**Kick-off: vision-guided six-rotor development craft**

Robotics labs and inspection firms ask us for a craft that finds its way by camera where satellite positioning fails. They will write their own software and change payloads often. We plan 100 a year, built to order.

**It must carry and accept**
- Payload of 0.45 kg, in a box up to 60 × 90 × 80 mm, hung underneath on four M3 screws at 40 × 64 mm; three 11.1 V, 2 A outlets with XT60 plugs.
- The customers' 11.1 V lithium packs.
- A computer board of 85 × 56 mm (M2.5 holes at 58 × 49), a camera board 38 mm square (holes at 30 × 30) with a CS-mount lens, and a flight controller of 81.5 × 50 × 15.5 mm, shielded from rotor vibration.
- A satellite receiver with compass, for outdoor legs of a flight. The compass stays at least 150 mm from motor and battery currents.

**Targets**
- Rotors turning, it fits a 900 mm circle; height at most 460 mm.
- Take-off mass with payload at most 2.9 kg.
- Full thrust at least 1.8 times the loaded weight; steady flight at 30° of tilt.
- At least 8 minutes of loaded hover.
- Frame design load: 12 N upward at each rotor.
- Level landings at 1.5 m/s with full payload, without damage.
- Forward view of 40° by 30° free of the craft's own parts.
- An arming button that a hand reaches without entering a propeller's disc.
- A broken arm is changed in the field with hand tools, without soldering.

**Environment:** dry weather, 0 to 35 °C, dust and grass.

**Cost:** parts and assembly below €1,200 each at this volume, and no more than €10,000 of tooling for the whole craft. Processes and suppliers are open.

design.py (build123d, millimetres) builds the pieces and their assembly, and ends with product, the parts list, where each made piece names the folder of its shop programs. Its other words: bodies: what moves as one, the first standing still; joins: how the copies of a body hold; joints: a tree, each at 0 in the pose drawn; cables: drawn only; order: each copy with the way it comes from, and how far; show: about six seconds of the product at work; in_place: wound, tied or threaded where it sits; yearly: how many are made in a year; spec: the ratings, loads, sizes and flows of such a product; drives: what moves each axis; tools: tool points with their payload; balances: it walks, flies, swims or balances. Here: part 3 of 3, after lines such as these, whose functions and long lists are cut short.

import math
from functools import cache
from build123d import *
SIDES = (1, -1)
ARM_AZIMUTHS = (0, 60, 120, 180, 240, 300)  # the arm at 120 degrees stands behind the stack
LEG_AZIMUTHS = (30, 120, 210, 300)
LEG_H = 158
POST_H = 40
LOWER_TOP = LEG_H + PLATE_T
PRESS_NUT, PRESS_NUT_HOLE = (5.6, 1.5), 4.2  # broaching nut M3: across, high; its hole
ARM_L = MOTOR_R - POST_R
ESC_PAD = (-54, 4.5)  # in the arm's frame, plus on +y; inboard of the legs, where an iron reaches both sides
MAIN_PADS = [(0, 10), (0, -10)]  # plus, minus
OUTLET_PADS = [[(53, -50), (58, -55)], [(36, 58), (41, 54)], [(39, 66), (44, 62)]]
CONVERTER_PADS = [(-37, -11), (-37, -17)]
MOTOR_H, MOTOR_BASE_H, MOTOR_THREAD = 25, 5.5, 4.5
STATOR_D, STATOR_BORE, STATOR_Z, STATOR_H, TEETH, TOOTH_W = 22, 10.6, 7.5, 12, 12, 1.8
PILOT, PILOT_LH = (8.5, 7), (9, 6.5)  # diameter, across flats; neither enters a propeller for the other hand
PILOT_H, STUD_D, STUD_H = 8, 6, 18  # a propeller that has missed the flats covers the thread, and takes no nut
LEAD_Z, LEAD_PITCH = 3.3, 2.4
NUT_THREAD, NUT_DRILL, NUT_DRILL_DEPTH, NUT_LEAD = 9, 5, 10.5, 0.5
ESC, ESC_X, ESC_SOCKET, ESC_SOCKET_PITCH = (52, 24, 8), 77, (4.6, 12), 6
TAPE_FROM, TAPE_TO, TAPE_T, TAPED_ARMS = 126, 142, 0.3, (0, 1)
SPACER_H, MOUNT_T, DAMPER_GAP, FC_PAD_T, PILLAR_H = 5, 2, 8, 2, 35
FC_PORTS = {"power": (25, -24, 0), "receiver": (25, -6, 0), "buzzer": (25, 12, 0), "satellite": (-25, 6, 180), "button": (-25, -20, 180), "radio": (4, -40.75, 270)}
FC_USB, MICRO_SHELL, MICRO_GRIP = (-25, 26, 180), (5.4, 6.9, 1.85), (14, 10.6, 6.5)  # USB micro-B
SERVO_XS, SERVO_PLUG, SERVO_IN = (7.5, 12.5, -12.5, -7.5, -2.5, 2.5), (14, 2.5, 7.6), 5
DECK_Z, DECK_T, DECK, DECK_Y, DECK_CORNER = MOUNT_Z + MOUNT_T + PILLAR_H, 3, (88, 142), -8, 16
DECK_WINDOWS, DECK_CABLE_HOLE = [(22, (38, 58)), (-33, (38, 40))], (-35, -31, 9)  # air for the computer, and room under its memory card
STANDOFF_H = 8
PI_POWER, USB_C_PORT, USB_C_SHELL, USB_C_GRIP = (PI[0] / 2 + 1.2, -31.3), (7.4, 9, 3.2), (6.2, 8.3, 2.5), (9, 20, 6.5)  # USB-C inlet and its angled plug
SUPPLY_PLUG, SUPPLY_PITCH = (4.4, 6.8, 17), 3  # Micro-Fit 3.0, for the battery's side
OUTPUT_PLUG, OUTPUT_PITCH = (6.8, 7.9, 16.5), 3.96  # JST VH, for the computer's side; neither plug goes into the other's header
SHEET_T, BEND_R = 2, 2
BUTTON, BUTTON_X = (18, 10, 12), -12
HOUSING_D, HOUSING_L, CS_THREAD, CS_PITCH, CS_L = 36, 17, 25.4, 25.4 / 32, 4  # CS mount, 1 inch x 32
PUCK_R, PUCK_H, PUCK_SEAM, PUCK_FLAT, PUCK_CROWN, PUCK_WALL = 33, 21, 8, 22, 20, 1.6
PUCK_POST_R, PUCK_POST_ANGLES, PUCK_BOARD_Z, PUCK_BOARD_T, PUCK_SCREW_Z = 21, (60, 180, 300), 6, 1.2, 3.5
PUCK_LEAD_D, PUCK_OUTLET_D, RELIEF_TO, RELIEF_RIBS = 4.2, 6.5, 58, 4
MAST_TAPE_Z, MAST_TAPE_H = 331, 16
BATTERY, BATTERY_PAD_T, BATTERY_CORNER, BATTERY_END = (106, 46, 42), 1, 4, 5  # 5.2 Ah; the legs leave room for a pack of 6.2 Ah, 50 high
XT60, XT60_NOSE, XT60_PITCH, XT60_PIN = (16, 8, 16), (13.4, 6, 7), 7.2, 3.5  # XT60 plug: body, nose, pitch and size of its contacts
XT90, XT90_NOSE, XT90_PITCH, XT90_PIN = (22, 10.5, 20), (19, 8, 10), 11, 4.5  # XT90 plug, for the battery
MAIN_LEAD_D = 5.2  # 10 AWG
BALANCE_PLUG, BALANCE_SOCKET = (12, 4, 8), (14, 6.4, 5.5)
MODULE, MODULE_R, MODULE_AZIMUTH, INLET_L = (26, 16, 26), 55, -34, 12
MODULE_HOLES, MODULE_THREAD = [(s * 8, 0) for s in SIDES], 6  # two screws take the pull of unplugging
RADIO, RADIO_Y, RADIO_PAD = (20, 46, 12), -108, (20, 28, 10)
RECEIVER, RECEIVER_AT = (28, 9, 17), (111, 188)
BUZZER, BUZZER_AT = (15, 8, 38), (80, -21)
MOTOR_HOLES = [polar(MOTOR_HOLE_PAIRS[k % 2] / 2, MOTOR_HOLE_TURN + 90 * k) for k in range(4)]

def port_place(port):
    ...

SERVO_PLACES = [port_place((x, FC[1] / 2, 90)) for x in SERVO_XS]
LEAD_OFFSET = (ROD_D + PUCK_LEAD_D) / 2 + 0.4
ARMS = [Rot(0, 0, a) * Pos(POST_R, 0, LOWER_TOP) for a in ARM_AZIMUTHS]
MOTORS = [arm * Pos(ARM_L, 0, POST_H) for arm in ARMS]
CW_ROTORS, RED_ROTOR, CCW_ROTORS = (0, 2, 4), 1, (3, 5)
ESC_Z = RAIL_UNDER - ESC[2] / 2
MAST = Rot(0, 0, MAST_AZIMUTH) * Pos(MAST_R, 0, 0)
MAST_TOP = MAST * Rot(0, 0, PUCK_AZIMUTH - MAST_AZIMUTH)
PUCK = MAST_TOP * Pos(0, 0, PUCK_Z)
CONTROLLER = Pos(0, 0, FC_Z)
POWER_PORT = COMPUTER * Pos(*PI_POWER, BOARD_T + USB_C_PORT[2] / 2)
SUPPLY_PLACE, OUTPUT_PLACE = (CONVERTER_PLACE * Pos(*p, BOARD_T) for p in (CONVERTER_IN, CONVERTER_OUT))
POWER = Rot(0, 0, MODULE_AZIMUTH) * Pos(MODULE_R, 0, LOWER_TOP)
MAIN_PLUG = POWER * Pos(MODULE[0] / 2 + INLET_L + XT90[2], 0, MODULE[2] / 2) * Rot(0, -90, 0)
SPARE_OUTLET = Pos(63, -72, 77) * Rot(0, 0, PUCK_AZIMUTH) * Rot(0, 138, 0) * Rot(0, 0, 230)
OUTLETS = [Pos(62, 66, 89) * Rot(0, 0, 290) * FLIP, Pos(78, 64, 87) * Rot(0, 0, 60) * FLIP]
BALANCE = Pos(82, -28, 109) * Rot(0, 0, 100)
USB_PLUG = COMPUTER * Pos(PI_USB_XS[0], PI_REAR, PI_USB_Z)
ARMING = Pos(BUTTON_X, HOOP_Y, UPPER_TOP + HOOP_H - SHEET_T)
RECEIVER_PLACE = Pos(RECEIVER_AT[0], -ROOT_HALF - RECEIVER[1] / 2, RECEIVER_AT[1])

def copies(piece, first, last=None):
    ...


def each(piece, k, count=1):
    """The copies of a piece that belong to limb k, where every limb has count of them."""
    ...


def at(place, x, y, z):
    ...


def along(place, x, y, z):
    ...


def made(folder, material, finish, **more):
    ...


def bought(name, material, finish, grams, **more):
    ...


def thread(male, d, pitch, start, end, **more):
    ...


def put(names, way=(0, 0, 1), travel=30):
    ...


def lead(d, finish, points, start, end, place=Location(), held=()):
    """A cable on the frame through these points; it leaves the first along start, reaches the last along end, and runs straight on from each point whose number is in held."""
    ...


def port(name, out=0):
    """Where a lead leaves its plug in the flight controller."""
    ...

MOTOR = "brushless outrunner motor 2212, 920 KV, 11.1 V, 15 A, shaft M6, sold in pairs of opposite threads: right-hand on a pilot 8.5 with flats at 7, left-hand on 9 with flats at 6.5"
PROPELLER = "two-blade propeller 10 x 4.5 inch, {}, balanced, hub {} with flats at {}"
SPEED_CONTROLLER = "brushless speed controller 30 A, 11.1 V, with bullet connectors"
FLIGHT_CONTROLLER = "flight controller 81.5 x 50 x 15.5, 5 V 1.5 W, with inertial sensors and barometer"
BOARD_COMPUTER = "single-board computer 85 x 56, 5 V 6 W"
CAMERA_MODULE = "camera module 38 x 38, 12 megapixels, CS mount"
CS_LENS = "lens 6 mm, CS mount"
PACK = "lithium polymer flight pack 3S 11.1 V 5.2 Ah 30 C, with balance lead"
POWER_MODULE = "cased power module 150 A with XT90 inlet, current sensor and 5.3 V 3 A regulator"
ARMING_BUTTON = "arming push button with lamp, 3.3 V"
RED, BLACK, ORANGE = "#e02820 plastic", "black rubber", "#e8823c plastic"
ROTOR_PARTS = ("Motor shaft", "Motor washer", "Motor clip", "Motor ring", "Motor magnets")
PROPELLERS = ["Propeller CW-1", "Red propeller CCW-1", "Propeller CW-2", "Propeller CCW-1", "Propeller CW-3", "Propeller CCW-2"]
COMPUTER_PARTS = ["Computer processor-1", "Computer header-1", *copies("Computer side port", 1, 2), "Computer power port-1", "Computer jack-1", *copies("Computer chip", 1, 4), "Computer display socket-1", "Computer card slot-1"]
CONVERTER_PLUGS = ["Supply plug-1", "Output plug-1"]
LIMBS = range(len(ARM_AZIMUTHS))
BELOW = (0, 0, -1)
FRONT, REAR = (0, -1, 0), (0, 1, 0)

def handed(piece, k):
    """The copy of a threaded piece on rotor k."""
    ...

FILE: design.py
def bell(k):
    return [f"{part}-{k + 1}" for part in ROTOR_PARTS] + [handed("Motor cap", k)] + each("Motor bearing inner", k, 2)


def inserts(k):
    return each("Insert", k, 4), each("Insert", k + 12, 2)


def arm_steps(k):
    n = k + 1
    steps = [{"put": [f"Arm-{n}"]}, put(inserts(k)[0], travel=10), put(inserts(k)[1], BELOW, 10),
             put([f"Motor base-{n}", f"Motor stator-{n}", f"Motor winding-{n}", *each("Motor bearing outer", k, 2), *bell(k)]),
             put(each("Motor screw", k, 4), BELOW, 55),
             put([f"Speed controller sleeve-{n}", f"Speed controller board-{n}"], BELOW),
             {"put": [f"Cable tie-{n}"], "in_place": "tied"}]
    return steps + [{"put": [f"Arm tape-{n}"], "in_place": "wound"}] * (k in TAPED_ARMS)


def arm_leads(k):
    """Three phases, two supply leads and the signal lead of one drive."""
    place, top = ARMS[k], POST_H + LEAD_Z
    socket_x, lug_x = ESC_X + ESC[0] / 2 + ESC_SOCKET[1], ESC_X - ESC[0] / 2
    slack = 0 if k in TAPED_ARMS else 2
    leads = [lead(2, BLACK, [(ARM_L - 10.8, s * LEAD_PITCH, top), (145 + slack, s * LEAD_PITCH, top + slack), (137.5, s * LEAD_PITCH, 35.5), (129.5, s * 3.4, ESC_Z - slack), (socket_x, s * ESC_SOCKET_PITCH, ESC_Z)],
                  (-1, 0, 0), (-1, 0, 0), place) for s in (-1, 0, 1)]
    leads += [lead(2.8, finish, [(lug_x, s * 4.5, ESC_Z), (30, s * 4.5, 25), (14, s * 4.5, 18), (0, s * 4.2, 13), (-18, s * 5.2, 13), (-41, s * 5.2, 13), (ESC_PAD[0], s * ESC_PAD[1], 0)], (-1, 0, 0), BELOW, place)
              for s, finish in zip(SIDES, (RED, BLACK))]
    x = SERVO_XS[k]
    under_plate = [[(45, 8), (18, 34)], [(22, 48)], [(-22, 48)], [(-45, 8), (-18, 34)], [(-18, -30), (-4, 10)], [(18, -30), (4, 10)]][k]
    aside = -8 if ARM_AZIMUTHS[k] in LEG_AZIMUTHS else 0  # round the leg's post
    points = [at(place, *p) for p in ((lug_x, 0, ESC_Z), (28, 0, 24.5), (2, 0, 21), (-28, aside, 27))] + [(u, v, 193 - 2 * (k % 3)) for u, v in under_plate]
    plug = at(CONTROLLER * SERVO_PLACES[k], SERVO_PLUG[0] - SERVO_IN, 0, 0)
    return leads + [lead(1.6, ORANGE, [*points, (x, 64, 192), (x, 84, 200), (x, 86, 218), (x, 68, plug[2]), plug], along(place, -1, 0, 0), FRONT)]


def plug_leads(d, place, ways, start, pitch=XT60_PITCH, straight=12):
    """The red and the black lead of an XT plug."""
    return [lead(d, finish, [*way, at(place, s * pitch / 2, 0, -straight), at(place, s * pitch / 2, 0, 0)], start, along(place, 0, 0, 1))
            for s, finish, way in zip((-1, 1), (RED, BLACK), ways)]


ROTOR_SPEED, ROTOR_RATED, ROTOR_PEAK = 7120 * 6, 0.1, 0.15  # 0.0104 N m an ampere: 10 A and 15 A
THRUST = 12  # the design load at each motor, newtons; at top speed a propeller gives 8.4 and takes 0.14 N m
STUD, NUT = ((0, 0, MOTOR_H + PILOT_H), (0, 0, MOTOR_H + STUD_H)), ((0, 0, 0), (0, 0, NUT_THREAD))

product = {
    "name": "Vision-guided hexacopter",
    "yearly": 100,
    "pieces": {
        "Arm": made("arm", "PA6-GF30", "#d8121e plastic"),
        "Leg": made("leg", "PA12", "black plastic"),
        "Leg post": made("leg_post", "PA12", "black plastic"),
        "Battery cradle": made("battery_cradle", "PA12", "black plastic"),
        "Lower plate": made("lower_plate", "FR4", "black plastic"),
        "Upper plate": made("upper_plate", "FR4", "black plastic"),
        "Converter board": made("converter_board", "FR4", "green plastic"),
        "Damper base": made("damper_base", "ABS", "black plastic"),
        "Damper tray": made("damper_tray", "ABS", "black plastic"),
        "Deck": made("deck", "plywood", "maple"),
        "Hoop": made("hoop", "aluminium 5052-H32", "aluminium"),
        "Camera bracket": made("camera_bracket", "aluminium 5052-H32", "aluminium"),
        "Mast foot": made("mast_foot", "aluminium 6061-T6", "black anodised"),
        "Mast cap": made("mast_cap", "aluminium 6061-T6", "black anodised"),
        "Puck base": made("puck_base", "PA12", "#26262a plastic"),
        "Puck dome": made("puck_dome", "PA12", "#26262a plastic"),
        "Controller pad": made("controller_pad", "foam", "black rubber"),
        "Battery pad": made("battery_pad", "foam", "black rubber"),
        "Radio pad": made("radio_pad", "foam", "black rubber"),
        "Ribbon pad": made("ribbon_pad", "foam", "black rubber"),
        "Propeller CW": bought(PROPELLER.format("clockwise", *PILOT_LH), "PA6-GF30", "#2b2b2f plastic", 10),
        "Propeller CCW": bought(PROPELLER.format("anticlockwise", *PILOT), "PA6-GF30", "#2b2b2f plastic", 10),
        "Red propeller CCW": bought(PROPELLER.format("anticlockwise, red", *PILOT), "PA6-GF30", "#f0323c plastic", 10),
        "Bullet nut": bought("bullet propeller nut M6, right-hand", "aluminium", "aluminium", 2.4, threads=[thread(False, STUD_D, 1, *NUT)]),
        "Bullet nut LH": bought("bullet propeller nut M6, left-hand", "aluminium", "aluminium", 2.4, threads=[thread(False, STUD_D, 1, *NUT, left=True)]),
        "Motor base": bought(MOTOR, "aluminium 7075", "#b01418 paint", 6, threads=[thread(False, 3, 0.5, (x, y, 0), (x, y, MOTOR_THREAD)) for x, y in MOTOR_HOLES]),
        "Motor stator": bought(MOTOR, "electrical steel", "steel", 13),
        "Motor winding": bought(MOTOR, "copper", "copper", 9),
        "Motor bearing outer": bought(MOTOR, "bearing steel", "steel", 0.7),
        "Motor bearing inner": bought(MOTOR, "bearing steel", "steel", 0.3),
        "Motor shaft": bought(MOTOR, "stainless steel 420", "steel", 2.7),
        "Motor washer": bought(MOTOR, "brass", "brass", 0.07),
        "Motor clip": bought(MOTOR, "spring steel", "blackened steel", 0.1),
        "Motor cap": bought(MOTOR, "aluminium 7075", "#b01418 paint", 4.5, threads=[thread(True, STUD_D, 1, *STUD)]),
        "Motor cap LH": bought(MOTOR, "aluminium 7075", "#b01418 paint", 4.5, threads=[thread(True, STUD_D, 1, *STUD, left=True)]),
        "Motor ring": bought(MOTOR, "steel", "black paint", 9.5),
        "Motor magnets": bought(MOTOR, "neodymium", "nickel", 7.5),
        "Speed controller sleeve": bought(SPEED_CONTROLLER, "PVC", "#1c1c1e plastic", 2),
        "Speed controller board": bought(SPEED_CONTROLLER, "FR4", "black plastic", 23),
        "Cable tie": bought("cable tie 3.6 x 140, nylon, 180 N", "pa66", "black plastic", 0.7, flexible=True),
        "Arm tape": bought("cloth harness tape 16 wide", "fabric", "#242426 plastic", 0.6, flexible=True),
        "Mast tape": bought("cloth harness tape 16 wide, short length", "fabric", "black plastic", 0.2, flexible=True),
        "Damper": bought("anti-vibration ball 13 x 8, thin-walled, silicone 25 Shore A, 0.4 N/mm, for 6.5 holes", "silicone", "#1e96dc rubber", 0.4),
        "Flight controller case": bought(FLIGHT_CONTROLLER, "ABS", "#4a4a50 plastic", 16),
        "Flight controller board": bought(FLIGHT_CONTROLLER, "FR4", "#d8d4c8 plastic", 22),
        "Signal plug": bought("keyed crimp plug, 1.25 pitch", "PA66", "white plastic", 0.2),
        "Servo plug": bought("keyed servo plug, 3 poles, 2.54 pitch", "PA66", "black plastic", 0.4),
        "Computer board": bought(BOARD_COMPUTER, "FR4", "#3f8f3a plastic", 20),
        "Computer ports": bought(BOARD_COMPUTER, "steel", "nickel", 16),
        "Computer side port": bought(BOARD_COMPUTER, "steel", "nickel", 0.6),
        "Computer power port": bought(BOARD_COMPUTER, "steel", "nickel", 0.6),
        "Computer jack": bought(BOARD_COMPUTER, "PBT", "black plastic", 0.8),
        "Computer chip": bought(BOARD_COMPUTER, "epoxy", "black plastic", 0.15),
        "Computer display socket": bought(BOARD_COMPUTER, "PBT", "#e0d8b8 plastic", 0.5),
        "Computer card slot": bought(BOARD_COMPUTER, "steel", "nickel", 0.3),
        "Memory card": bought("microSD memory card", "epoxy", "black plastic", 0.25),
        "Computer processor": bought(BOARD_COMPUTER, "aluminium", "black anodised", 5),
        "Computer header": bought(BOARD_COMPUTER, "PBT", "black plastic", 3),
        "Computer ribbon socket": bought(BOARD_COMPUTER, "PBT", "black plastic", 0.5),
        "USB plug": bought("short moulded plug of a USB-A data lead, 0.5 A", "PVC", "black plastic", 7),
        "Micro USB plug": bought("micro-B plug of the same data lead", "PVC", "black plastic", 1.5),
        "USB-C plug": bought("angled USB-C plug, moulded on a two-core power lead, 3 A", "PVC", "black plastic", 3),
        "Supply plug": bought("Micro-Fit 3.0 header with its keyed, latched plug, 2 poles, 5 A", "PA66", "black plastic", 1),
        "Output plug": bought("JST VH header with its keyed, latched plug, 2 poles, 10 A", "PA66", "#e0d8b8 plastic", 1.2),
        "Arming button body": bought(ARMING_BUTTON, "ABS", "#d8d0b8 plastic", 2.5),
        "Arming button cap": bought(ARMING_BUTTON, "ABS", "black plastic", 0.3),
        "Camera board": bought(CAMERA_MODULE, "FR4", "#1c241c plastic", 6),
        "Camera housing": bought(CAMERA_MODULE, "aluminium", "black anodised", 24, threads=[thread(False, CS_THREAD, CS_PITCH, (0, 0, HOUSING_L), (0, 0, 9))]),
        "Camera ribbon socket": bought(CAMERA_MODULE, "PBT", "#b8b8d0 plastic", 0.5),
        "Lens barrel": bought(CS_LENS, "aluminium", "black anodised", 38, threads=[thread(True, CS_THREAD, CS_PITCH, (0, 0, 0), (0, 0, -CS_L))]),
        "Lens glass": bought(CS_LENS, "glass", "clear", 15),
        "Ribbon cable": bought("flat flexible cable, 15 ways at 1 mm, 350 long", "PET", "white plastic", 3, flexible=True),
        "Telemetry radio": bought("telemetry radio 5 V 0.5 W, sleeved, with built-in aerial", "FR4", "#c4c4d0 plastic", 14),
        "Receiver": bought("radio-control receiver 5 V, serial output, with cell-voltage input", "ABS", "black plastic", 7),
        "Buzzer": bought("lost-model buzzer 5 V, cased", "ABS", "#8c8488 plastic", 6),

        "Power module": bought(POWER_MODULE, "PA66", "#2c2c2e plastic", 22, threads=[thread(False, 3, 0.5, (x, y, 0), (x, y, MODULE_THREAD)) for x, y in MODULE_HOLES]),
        "Power module inlet": bought(POWER_MODULE, "PA66", "#2c2c2e plastic", 6),
        "Battery plug": bought("XT90 plug, 90 A steady, 120 A for 30 s, black", "PA66", "black plastic", 8),
        "XT60 plug": bought("XT60 plug, 60 A", "PA66", "#f5b800 plastic", 4),
        "XT60 cap": bought("XT60 protective cap", "TPU", "#222226 plastic", 4),
        "Plug sleeve": bought("heat-shrink sleeve 12", "polyolefin", "white plastic", 0.5),
        "Balance plug": bought("balance plug, 4 poles, 2.5 pitch", "PA66", "#e0d8b8 plastic", 0.5),
        "Balance socket": bought("balance socket, 4 poles, 2.5 pitch, side lead", "PA66", "#e0d8b8 plastic", 0.5),
        "Battery wrap": bought(PACK, "PVC", "#cfc8b8 plastic", 10),
        "Battery cells": bought(PACK, "lithium polymer cells", "aluminium", 370),
        "Battery end": bought(PACK, "PVC", "#26262a plastic", 10),
        "Battery strap": bought("hook-and-loop strap 16 x 270", "fabric", "black plastic", 3.2, flexible=True),
        "Mast rod": bought("carbon fibre rod 4 x 196, cut to length with two ground flats", "carbon fibre", "black plastic", 3.8),
        "Satellite module": bought("satellite receiver and compass module 5 V 0.3 W, with patch antenna", "FR4", "green plastic", 16),
        "Strain relief": bought("cable strain relief sleeve for 4 mm cable", "rubber", "black rubber", 1.5),
        "Standoff": bought("hexagon standoff M2.5 x 8, female-female, 5 across flats, aluminium", "aluminium", "aluminium", 0.36, threads=[thread(False, 2.5, 0.45, (0, 0, 0), (0, 0, STANDOFF_H))]),
        "Pillar": bought("hexagon standoff M3 x 35, female-female, 5.5 across flats, aluminium", "aluminium", "black anodised", 1.9,
                         threads=[thread(False, 3, 0.5, (0, 0, 0), (0, 0, 10)), thread(False, 3, 0.5, (0, 0, PILLAR_H), (0, 0, PILLAR_H - 10))]),
        "Spacer": bought("hexagon standoff M3 x 5, tapped through, 5.5 across flats, aluminium", "aluminium", "aluminium", 0.26, threads=[thread(False, 3, 0.5, (0, 0, 0), (0, 0, SPACER_H))]),
        "Press nut": bought("broaching nut M3 for circuit boards, hole 4.2", "steel", "zinc steel", 0.3, threads=[thread(False, 3, 0.5, (0, 0, -PRESS_NUT[1]), (0, 0, PRESS_NUT[1]))]),
        "Insert": {"bought": "INSERT M2.5x4"},
        # Screws without a lock nut go in with a thread locker that spares plastics, but for the tapping screws; they are listed plain
        "Frame screw": {"bought": "ISO4762 M2.5x6", "finish": "blackened steel"},
        "Foot screw": {"bought": "ISO4762 M2.5x8", "finish": "blackened steel"},
        "Motor screw": {"bought": "ISO4762 M3x6", "finish": "blackened steel"},
        "Leg screw": {"bought": "ISO7380 M3x16", "finish": "blackened steel"},
        "Leg washer": {"bought": "ISO7089 M3"},
        "Stack screw": {"bought": "ISO4762 M3x16", "finish": "blackened steel"},
        "Sheet screw": {"bought": "ISO7380 M3x10"},
        "Short screw": {"bought": "ISO7380 M3x6"},
        "Deck screw": {"bought": "ISO7380 M2.5x6"},
        "Board screw": {"bought": "ISO7380 M2.5x5"},
        "Lock nut": {"bought": "ISO10511 M3"},
        "Foot set screw": {"bought": "ISO4026 M3x4"},
        "Cap set screw": {"bought": "ISO4026 M3x5"},
        "Puck screw": {"bought": "TAPPING 2.2x9.5"},
        "Mast cap screw": {"bought": "TAPPING 2.2x6.5", "finish": "blackened steel"},
        "Cradle screw": {"bought": "TAPPING 2.9x9.5"},
    },
    "bodies": {"frame": ["Lower plate-1"], **{f"rotor {k + 1}": [*bell(k), PROPELLERS[k], handed("Bullet nut", k)] for k in LIMBS}},
    "joins": [
        # Knurled inserts, melted into their holes
        *[[name, f"Arm-{k + 1}", "press"] for k in LIMBS for names in inserts(k) for name in names],
        *[[name, plate, "press"] for k, plate in enumerate(("Lower plate-1", "Upper plate-1")) for name in each("Press nut", k, 4)],
        # Ratchet ties and hook-and-loop straps, drawn tight without a knot
        *[[f"Cable tie-{k + 1}", f"{piece}-{k + 1}", "tie"] for k in LIMBS for piece in ("Arm", "Speed controller sleeve")],
        *[[name, held, "tie"] for name in copies("Battery strap", 1, 2) for held in ("Battery wrap-1", "Lower plate-1")],
        *[[name, plate, "snap"] for name in copies("Damper", 1, 4) for plate in ("Damper base-1", "Damper tray-1")],
        # Self-adhesive tape and foam, and double-sided tape that is not drawn
        *[[f"Arm tape-{k + 1}", f"Arm-{k + 1}", "glue"] for k in TAPED_ARMS], ["Mast tape-1", "Mast rod-1", "glue"],
        ["Controller pad-1", "Damper tray-1", "glue"], ["Flight controller case-1", "Controller pad-1", "glue"],
        ["Radio pad-1", "Camera bracket-1", "glue"], ["Telemetry radio-1", "Radio pad-1", "glue"], ["Battery pad-1", "Battery cradle-1", "glue"],
        ["Ribbon pad-1", "Hoop-1", "glue"], ["Ribbon cable-1", "Ribbon pad-1", "glue"],  # the ribbon is pressed on with no more slack in front of the hoop than is drawn
        ["Buzzer-1", "Lower plate-1", "glue"], ["Receiver-1", "Arm-1", "glue"],
        *[[name, "Battery cells-1", "glue"] for name in copies("Battery end", 1, 2)],
        ["Arming button body-1", "Hoop-1", "glue"],  # epoxy
        ["Plug sleeve-1", "XT60 plug-3", "glue"],  # shrunk on with its adhesive lining
        *[[name, "Computer board-1", "solder"] for name in COMPUTER_PARTS],
        *[[name, "Converter board-1", "solder"] for name in CONVERTER_PLUGS],  # only the header is soldered; its plug unlatches
        # Plugs are held by their contact springs, the ribbon by its sockets' latches, and all come out by hand
        *[[name, "Flight controller board-1", "press"] for name in (*copies("Signal plug", 1, 6), *copies("Servo plug", 1, 6), "Micro USB plug-1")],
        ["USB plug-1", "Computer ports-1", "press"], ["USB-C plug-1", "Computer power port-1", "press"], ["Memory card-1", "Computer card slot-1", "press"], ["Balance socket-1", "Balance plug-1", "press"],
        ["Battery plug-1", "Power module inlet-1", "press"], ["XT60 cap-1", "XT60 plug-1", "press"],
        ["Ribbon cable-1", "Camera ribbon socket-1", "press"], ["Ribbon cable-1", "Computer ribbon socket-1", "press"],
    ],
    "joints": [{"name": f"rotor {k + 1}", "type": "hinge", "on": "frame", "moves": f"rotor {k + 1}", "at": at(MOTORS[k], 0, 0, STATOR_Z + STATOR_H / 2), "axis": [0, 0, 1]} for k in LIMBS],
    "drives": [{"joint": f"rotor {k + 1}", "by": [f"Motor stator-{k + 1}", f"Motor magnets-{k + 1}"], "rated": ROTOR_RATED, "peak": ROTOR_PEAK, "speed": ROTOR_SPEED, "brake": False} for k in LIMBS],
    "tools": [{"on": "Lower plate-1", "at": [0, 0, LEG_H], "payload_kg": 0.45}],  # the middle of the four payload nuts
    "balances": True,
    # Rails
    #   11.1 V: battery (156 A, or 186 A at 6.2 Ah), XT90 plug (90 A steady, 120 A for 30 s), power module (150 A), 10 AWG leads, lower plate; about 35 A in loaded hover, and 99 A with every load at its peak (107 A on a full pack)
    #     The battery is the only source. As in any flight pack, no cut-out lies in this rail: the flight controller reads the power module, throttles back to 90 A, and lands at 10.5 V
    #   11.1 V branches: 16 AWG to each 30 A speed controller (15 A peak); through 10 A fuses to three 2 A payload outlets, of which the spare one is capped; 20 AWG through 5 A to the converter
    #   5.3 V, 3 A: power module to flight controller, and from its sockets to receiver, radio, buzzer, arming button and satellite module
    #   5 V, 3 A: converter board to the computer's own USB-C inlet; the camera takes 3.3 V through its ribbon
    # Drives: each motor hangs on its speed controller by three phase leads, without encoder or brake; a signal lead joins that to one of the flight controller's six outputs
    # Sensors: camera by ribbon to the computer; computer by USB, and satellite module with compass by the mast's lead, to the flight controller; cell voltages by the balance lead to the receiver
    # Stop: the arming button and the receiver's kill channel shut off all six outputs; parting the battery's XT90 plug cuts every rail, and its balance plug the cell-voltage input
    "cables": [
        *[cable for k in LIMBS for cable in arm_leads(k)],
        *plug_leads(MAIN_LEAD_D, MAIN_PLUG, [[(53, -15, 126), (76, -27, 127), (95, -54, 130), (99, -64, 150)], [(53, -8, 119), (81, -20, 119), (101, -53, 126), (109, -73, 153)]], (1, 0, 0), XT90_PITCH, 2),
        *[lead(MAIN_LEAD_D, finish, [at(POWER, -MODULE[0] / 2, s * 3.5, 21), *way, (*pad, LOWER_TOP)], along(POWER, -1, 0, 0), BELOW)
          for s, finish, pad, way in zip(SIDES, (RED, BLACK), MAIN_PADS, ([(24, -12, 184), (6, 5, 178)], [(22, -20, 183), (6, -13, 177)]))],
        *plug_leads(3.6, SPARE_OUTLET, [[(*OUTLET_PADS[0][0], LEG_H), (56, -60, 132), (50, -72, 108)], [(*OUTLET_PADS[0][1], LEG_H), (63, -64, 135), (56, -75, 110)]], BELOW, straight=14),
        *[cable for place, pads in zip(OUTLETS, OUTLET_PADS[1:]) for cable in plug_leads(3, place, [[(*pad, LEG_H)] for pad in pads], BELOW, straight=16)],
        *[lead(1.6, finish, [(*pad, LOWER_TOP), (-37 + s, -19 + s, 186), (-37 + s, -23, 203), (DECK_CABLE_HOLE[0] + s, DECK_CABLE_HOLE[1], DECK_Z), (-33 + s, -35, 268), (-28 + s, -48, 284),
                             at(SUPPLY_PLACE, 0, -s * SUPPLY_PITCH / 2, SUPPLY_PLUG[2])], (0, 0, 1), BELOW)
          for s, finish, pad in zip(SIDES, (RED, BLACK), CONVERTER_PADS)],
        lead(3, BLACK, [at(OUTPUT_PLACE, 0, 0, OUTPUT_PLUG[2]), (24, -61, 281), (26, -54, 285), (29, -46, 283), (31, -42, 276), (32, -41, 269), (33, -37, 261),
                        at(POWER_PORT, USB_C_GRIP[0] / 2, 6 - USB_C_GRIP[1], 0)], (0, 0, 1), REAR, held=(4,)),
        lead(2, RED, [at(POWER, -8, 0, MODULE[2]), (39, -25, 202), (41, -24, 218), port("power")], (0, 0, 1), (-1, 0, 0)),
        lead(1.8, ORANGE, [at(RECEIVER_PLACE, -8, 0, RECEIVER[2]), (92, -17, 214), (65, -9, 212), (46, -6, 224), port("receiver")], (0, 0, 1), (-1, 0, 0)),
        lead(1.6, RED, [(BUZZER_AT[0] - BUZZER[0] / 2, BUZZER_AT[1], 188), (52, -2, 186), (41, 19, 196), (44, 19, 216), port("buzzer")], (-1, 0, 0), (-1, 0, 0)),
        lead(1.8, RED, [(4, RADIO_Y + 17, LOWER_TOP + SHEET_T + RADIO_PAD[2] + RADIO[2]), (4, -85, 211), (4, -64, 228), port("radio")], (0, 0, 1), REAR),
        lead(2, ORANGE, [at(ARMING, 0, BUTTON[1] / 2, -BUTTON[2] / 2), (-13, -22, 303), (-11, -32, 314), (-7, -48, 310), (-10, -55, 297), (-29, -57, 290), (-48, -53, 274), (-55, -51, 251), (-45, -38, 233),
                         (-36, -21, 229), port("button")], REAR, (1, 0, 0)),  # round the hoop, not through it, so that its plug need pass no hole
        lead(4, BLACK, [at(USB_PLUG, 0, 32, 0), (19, 116, 264), (19, 131, 244), (16, 122, 220), (-4, 102, 214), (-26, 82, 218), (-50, 66, 223), (-64, 44, 227),
                        at(CONTROLLER * port_place(FC_USB), MICRO_GRIP[0] + 10, -1, 0), at(CONTROLLER * port_place(FC_USB), MICRO_GRIP[0], 0, 0)], REAR, (1, 0, 0)),
        lead(PUCK_LEAD_D, BLACK, [at(PUCK, PUCK_POST_R + 1.5, 0, PUCK_SEAM), at(PUCK, RELIEF_TO, 0, PUCK_SEAM), at(PUCK, 75, 0, -9), at(PUCK, 61, 0, -28), at(PUCK, 26, 0, -41),
                                  at(MAST_TOP, LEAD_OFFSET, 0, MAST_TAPE_Z + MAST_TAPE_H), at(MAST_TOP, LEAD_OFFSET, 0, MAST_TAPE_Z), at(MAST_TOP, 2.5, -5, 298), at(MAST_TOP, -3, -5, 270),
                                  (-56, 48, 244), (-62, 22, 236), port("satellite", 16), port("satellite")], along(PUCK, 1, 0, 0), (1, 0, 0), held=(0, 5)),
        lead(2.4, RED, [(BATTERY[0] / 2, -17, 146), (68, -21, 146), (79, -23, 136), at(BALANCE, 0, 0, 0)], (1, 0, 0), BELOW),
        lead(1.8, BLACK, [at(RECEIVER_PLACE, 8, 0, 0), (120, -14, 168), (108, -12, 150), (88, -10, 128), (80, -12, 110), at(BALANCE, BALANCE_SOCKET[0] / 2, 0, -6)], BELOW, along(BALANCE, -1, 0, 0)),
    ],
    # The leads of power module, outlets and converter are soldered into the bare lower plate. Those of the speed controllers follow as each arm goes on, before the battery's cradle covers them. The live joints that it leaves bare are sealed with insulating silicone before the stack goes on.
    # Every other lead is plugged in once both of its ends are there; the plugs that hang are held by their leads alone
    "order": [
        {"put": ["Lower plate-1"]}, put(each("Press nut", 0, 4), travel=10),
        put(["Power module-1", "Power module inlet-1"]), put(copies("Short screw", 5, 6), BELOW, 10), put("Buzzer-1"),
        put(copies("Leg", 1, 4), BELOW), put(copies("Leg washer", 1, 16), BELOW, 10), put(copies("Leg screw", 1, 16), BELOW, 20), put(copies("Leg post", 1, 4)), put(copies("Lock nut", 1, 16), travel=10),
        {"group": "camera", "steps": [
            {"put": ["Camera bracket-1"]}, put(copies("Standoff", 9, 12), FRONT, 10), put(copies("Board screw", 9, 12), REAR, 10),
            put(["Camera board-1", "Camera housing-1", "Camera ribbon socket-1"], FRONT), put(copies("Board screw", 13, 16), FRONT), put(["Lens barrel-1", "Lens glass-1"], FRONT)]},
        put("@camera", travel=60), put(copies("Sheet screw", 5, 8), BELOW, 15), put(copies("Lock nut", 17, 20), travel=10),
        *[step for k in LIMBS for step in ({"group": f"arm {k + 1}", "steps": arm_steps(k)}, put(f"@arm {k + 1}", travel=60), put(each("Frame screw", k, 2), BELOW, 15))],
        put("Battery cradle-1", BELOW), put(copies("Cradle screw", 1, 2), travel=12), put("Battery pad-1", BELOW),
        {"group": "stack", "steps": [  # each spacer locks its screw to the upper plate as a stud, so that the stack comes apart from above
            {"put": ["Upper plate-1"]}, put(each("Press nut", 1, 4), BELOW, 10), put(copies("Spacer", 1, 4), travel=10), put(copies("Stack screw", 1, 4), BELOW, 20),
            {"group": "mount", "steps": [
                {"put": ["Damper base-1"]}, put(copies("Damper", 1, 4), travel=15), put("Damper tray-1", travel=15), put("Controller pad-1"), put(["Flight controller case-1", "Flight controller board-1"]),
                *[put(f"Signal plug-{k + 1}", along(port_place(p), 1, 0, 0), 10) for k, p in enumerate(FC_PORTS.values())],
                put("Micro USB plug-1", (-1, 0, 0), 10), put(copies("Servo plug", 1, 6), REAR, 15)]},
            put("@mount"), put(copies("Pillar", 1, 4)),
            {"group": "deck", "steps": [{"put": ["Deck-1"]}, put(copies("Standoff", 1, 8), travel=10), put(copies("Deck screw", 1, 8), BELOW, 10)]},
            put("@deck"), put(copies("Sheet screw", 1, 4), travel=15),
            put(["Computer board-1", "Computer ports-1", *COMPUTER_PARTS, "Computer ribbon socket-1"]),
            {"group": "converter", "steps": [{"put": ["Converter board-1"]}, put(CONVERTER_PLUGS)]}, put("@converter"), put(copies("Board screw", 1, 8), travel=20),
            put("USB plug-1", REAR, 15), put("USB-C plug-1", (1, 0, 0), 10),
            {"group": "hoop", "steps": [{"put": ["Hoop-1"]}, put(["Arming button body-1", "Arming button cap-1"], BELOW, 15), put("Ribbon pad-1", BELOW, 15)]},
            put("@hoop", travel=110), put(copies("Short screw", 1, 4), travel=10)]},
        put("@stack", travel=60), put(copies("Frame screw", 13, 32), travel=40), put("Receiver-1", FRONT, 20),
        put("Mast foot-1"), put(copies("Foot screw", 1, 4)), put("Mast rod-1"), put("Foot set screw-1", along(MAST, 1, 0, 0), 10),
        {"group": "puck", "steps": [
            {"put": ["Puck base-1"]}, put("Satellite module-1", travel=15), put("Strain relief-1", travel=15), put("Puck dome-1", travel=20), put(copies("Puck screw", 1, 3), BELOW, 15),
            put("Mast cap-1", BELOW, 15), put(copies("Mast cap screw", 1, 2), BELOW, 15)]},
        put("@puck"), put("Cap set screw-1", along(MAST, 1, 0, 0), 10), {"put": ["Mast tape-1"], "in_place": "wound"},
        {"put": ["Ribbon cable-1"], "in_place": "threaded"}, put("Memory card-1", FRONT, 14),
        {"group": "radio", "steps": [{"put": ["Radio pad-1"]}, put("Telemetry radio-1")]}, {"put": ["@radio"], "path": [[0, 0, 2], [22, 0, 0], [0, -70, 0]]},
        put(["Battery wrap-1", "Battery cells-1", *copies("Battery end", 1, 2)], BELOW, 50), {"put": copies("Battery strap", 1, 2), "in_place": "threaded"},
        put([*copies("XT60 plug", 1, 3), "Balance plug-1"], BELOW), put("XT60 cap-1", along(SPARE_OUTLET, 0, 0, 1), 12), put("Plug sleeve-1", travel=10), put("Balance socket-1", BELOW, 10),
        put(PROPELLERS), put([handed("Bullet nut", k) for k in LIMBS], travel=15), put("Battery plug-1", along(MAIN_PLUG, 0, 0, -1), 12),
    ],
    "show": [{"move": {f"rotor {k + 1}": 360 * (-cw if k in CW_ROTORS else ccw) for k in LIMBS}, "seconds": seconds, "steady": True}
             for cw, ccw, seconds in ((1, 1, 1.2), (5, 5, 1.8), (11, 8, 1.8), (13, 13, 1.4))],
    "spec": {
        "grams": 1940,  # with the 5.2 Ah pack
        "volts": 11.1,
        "loads": [{"on": "Motor base-1", "newtons": THRUST, "way": [0, 0, 1], "at": at(MOTORS[0], 0, 0, 0)}],  # the six arms are alike
    },
}
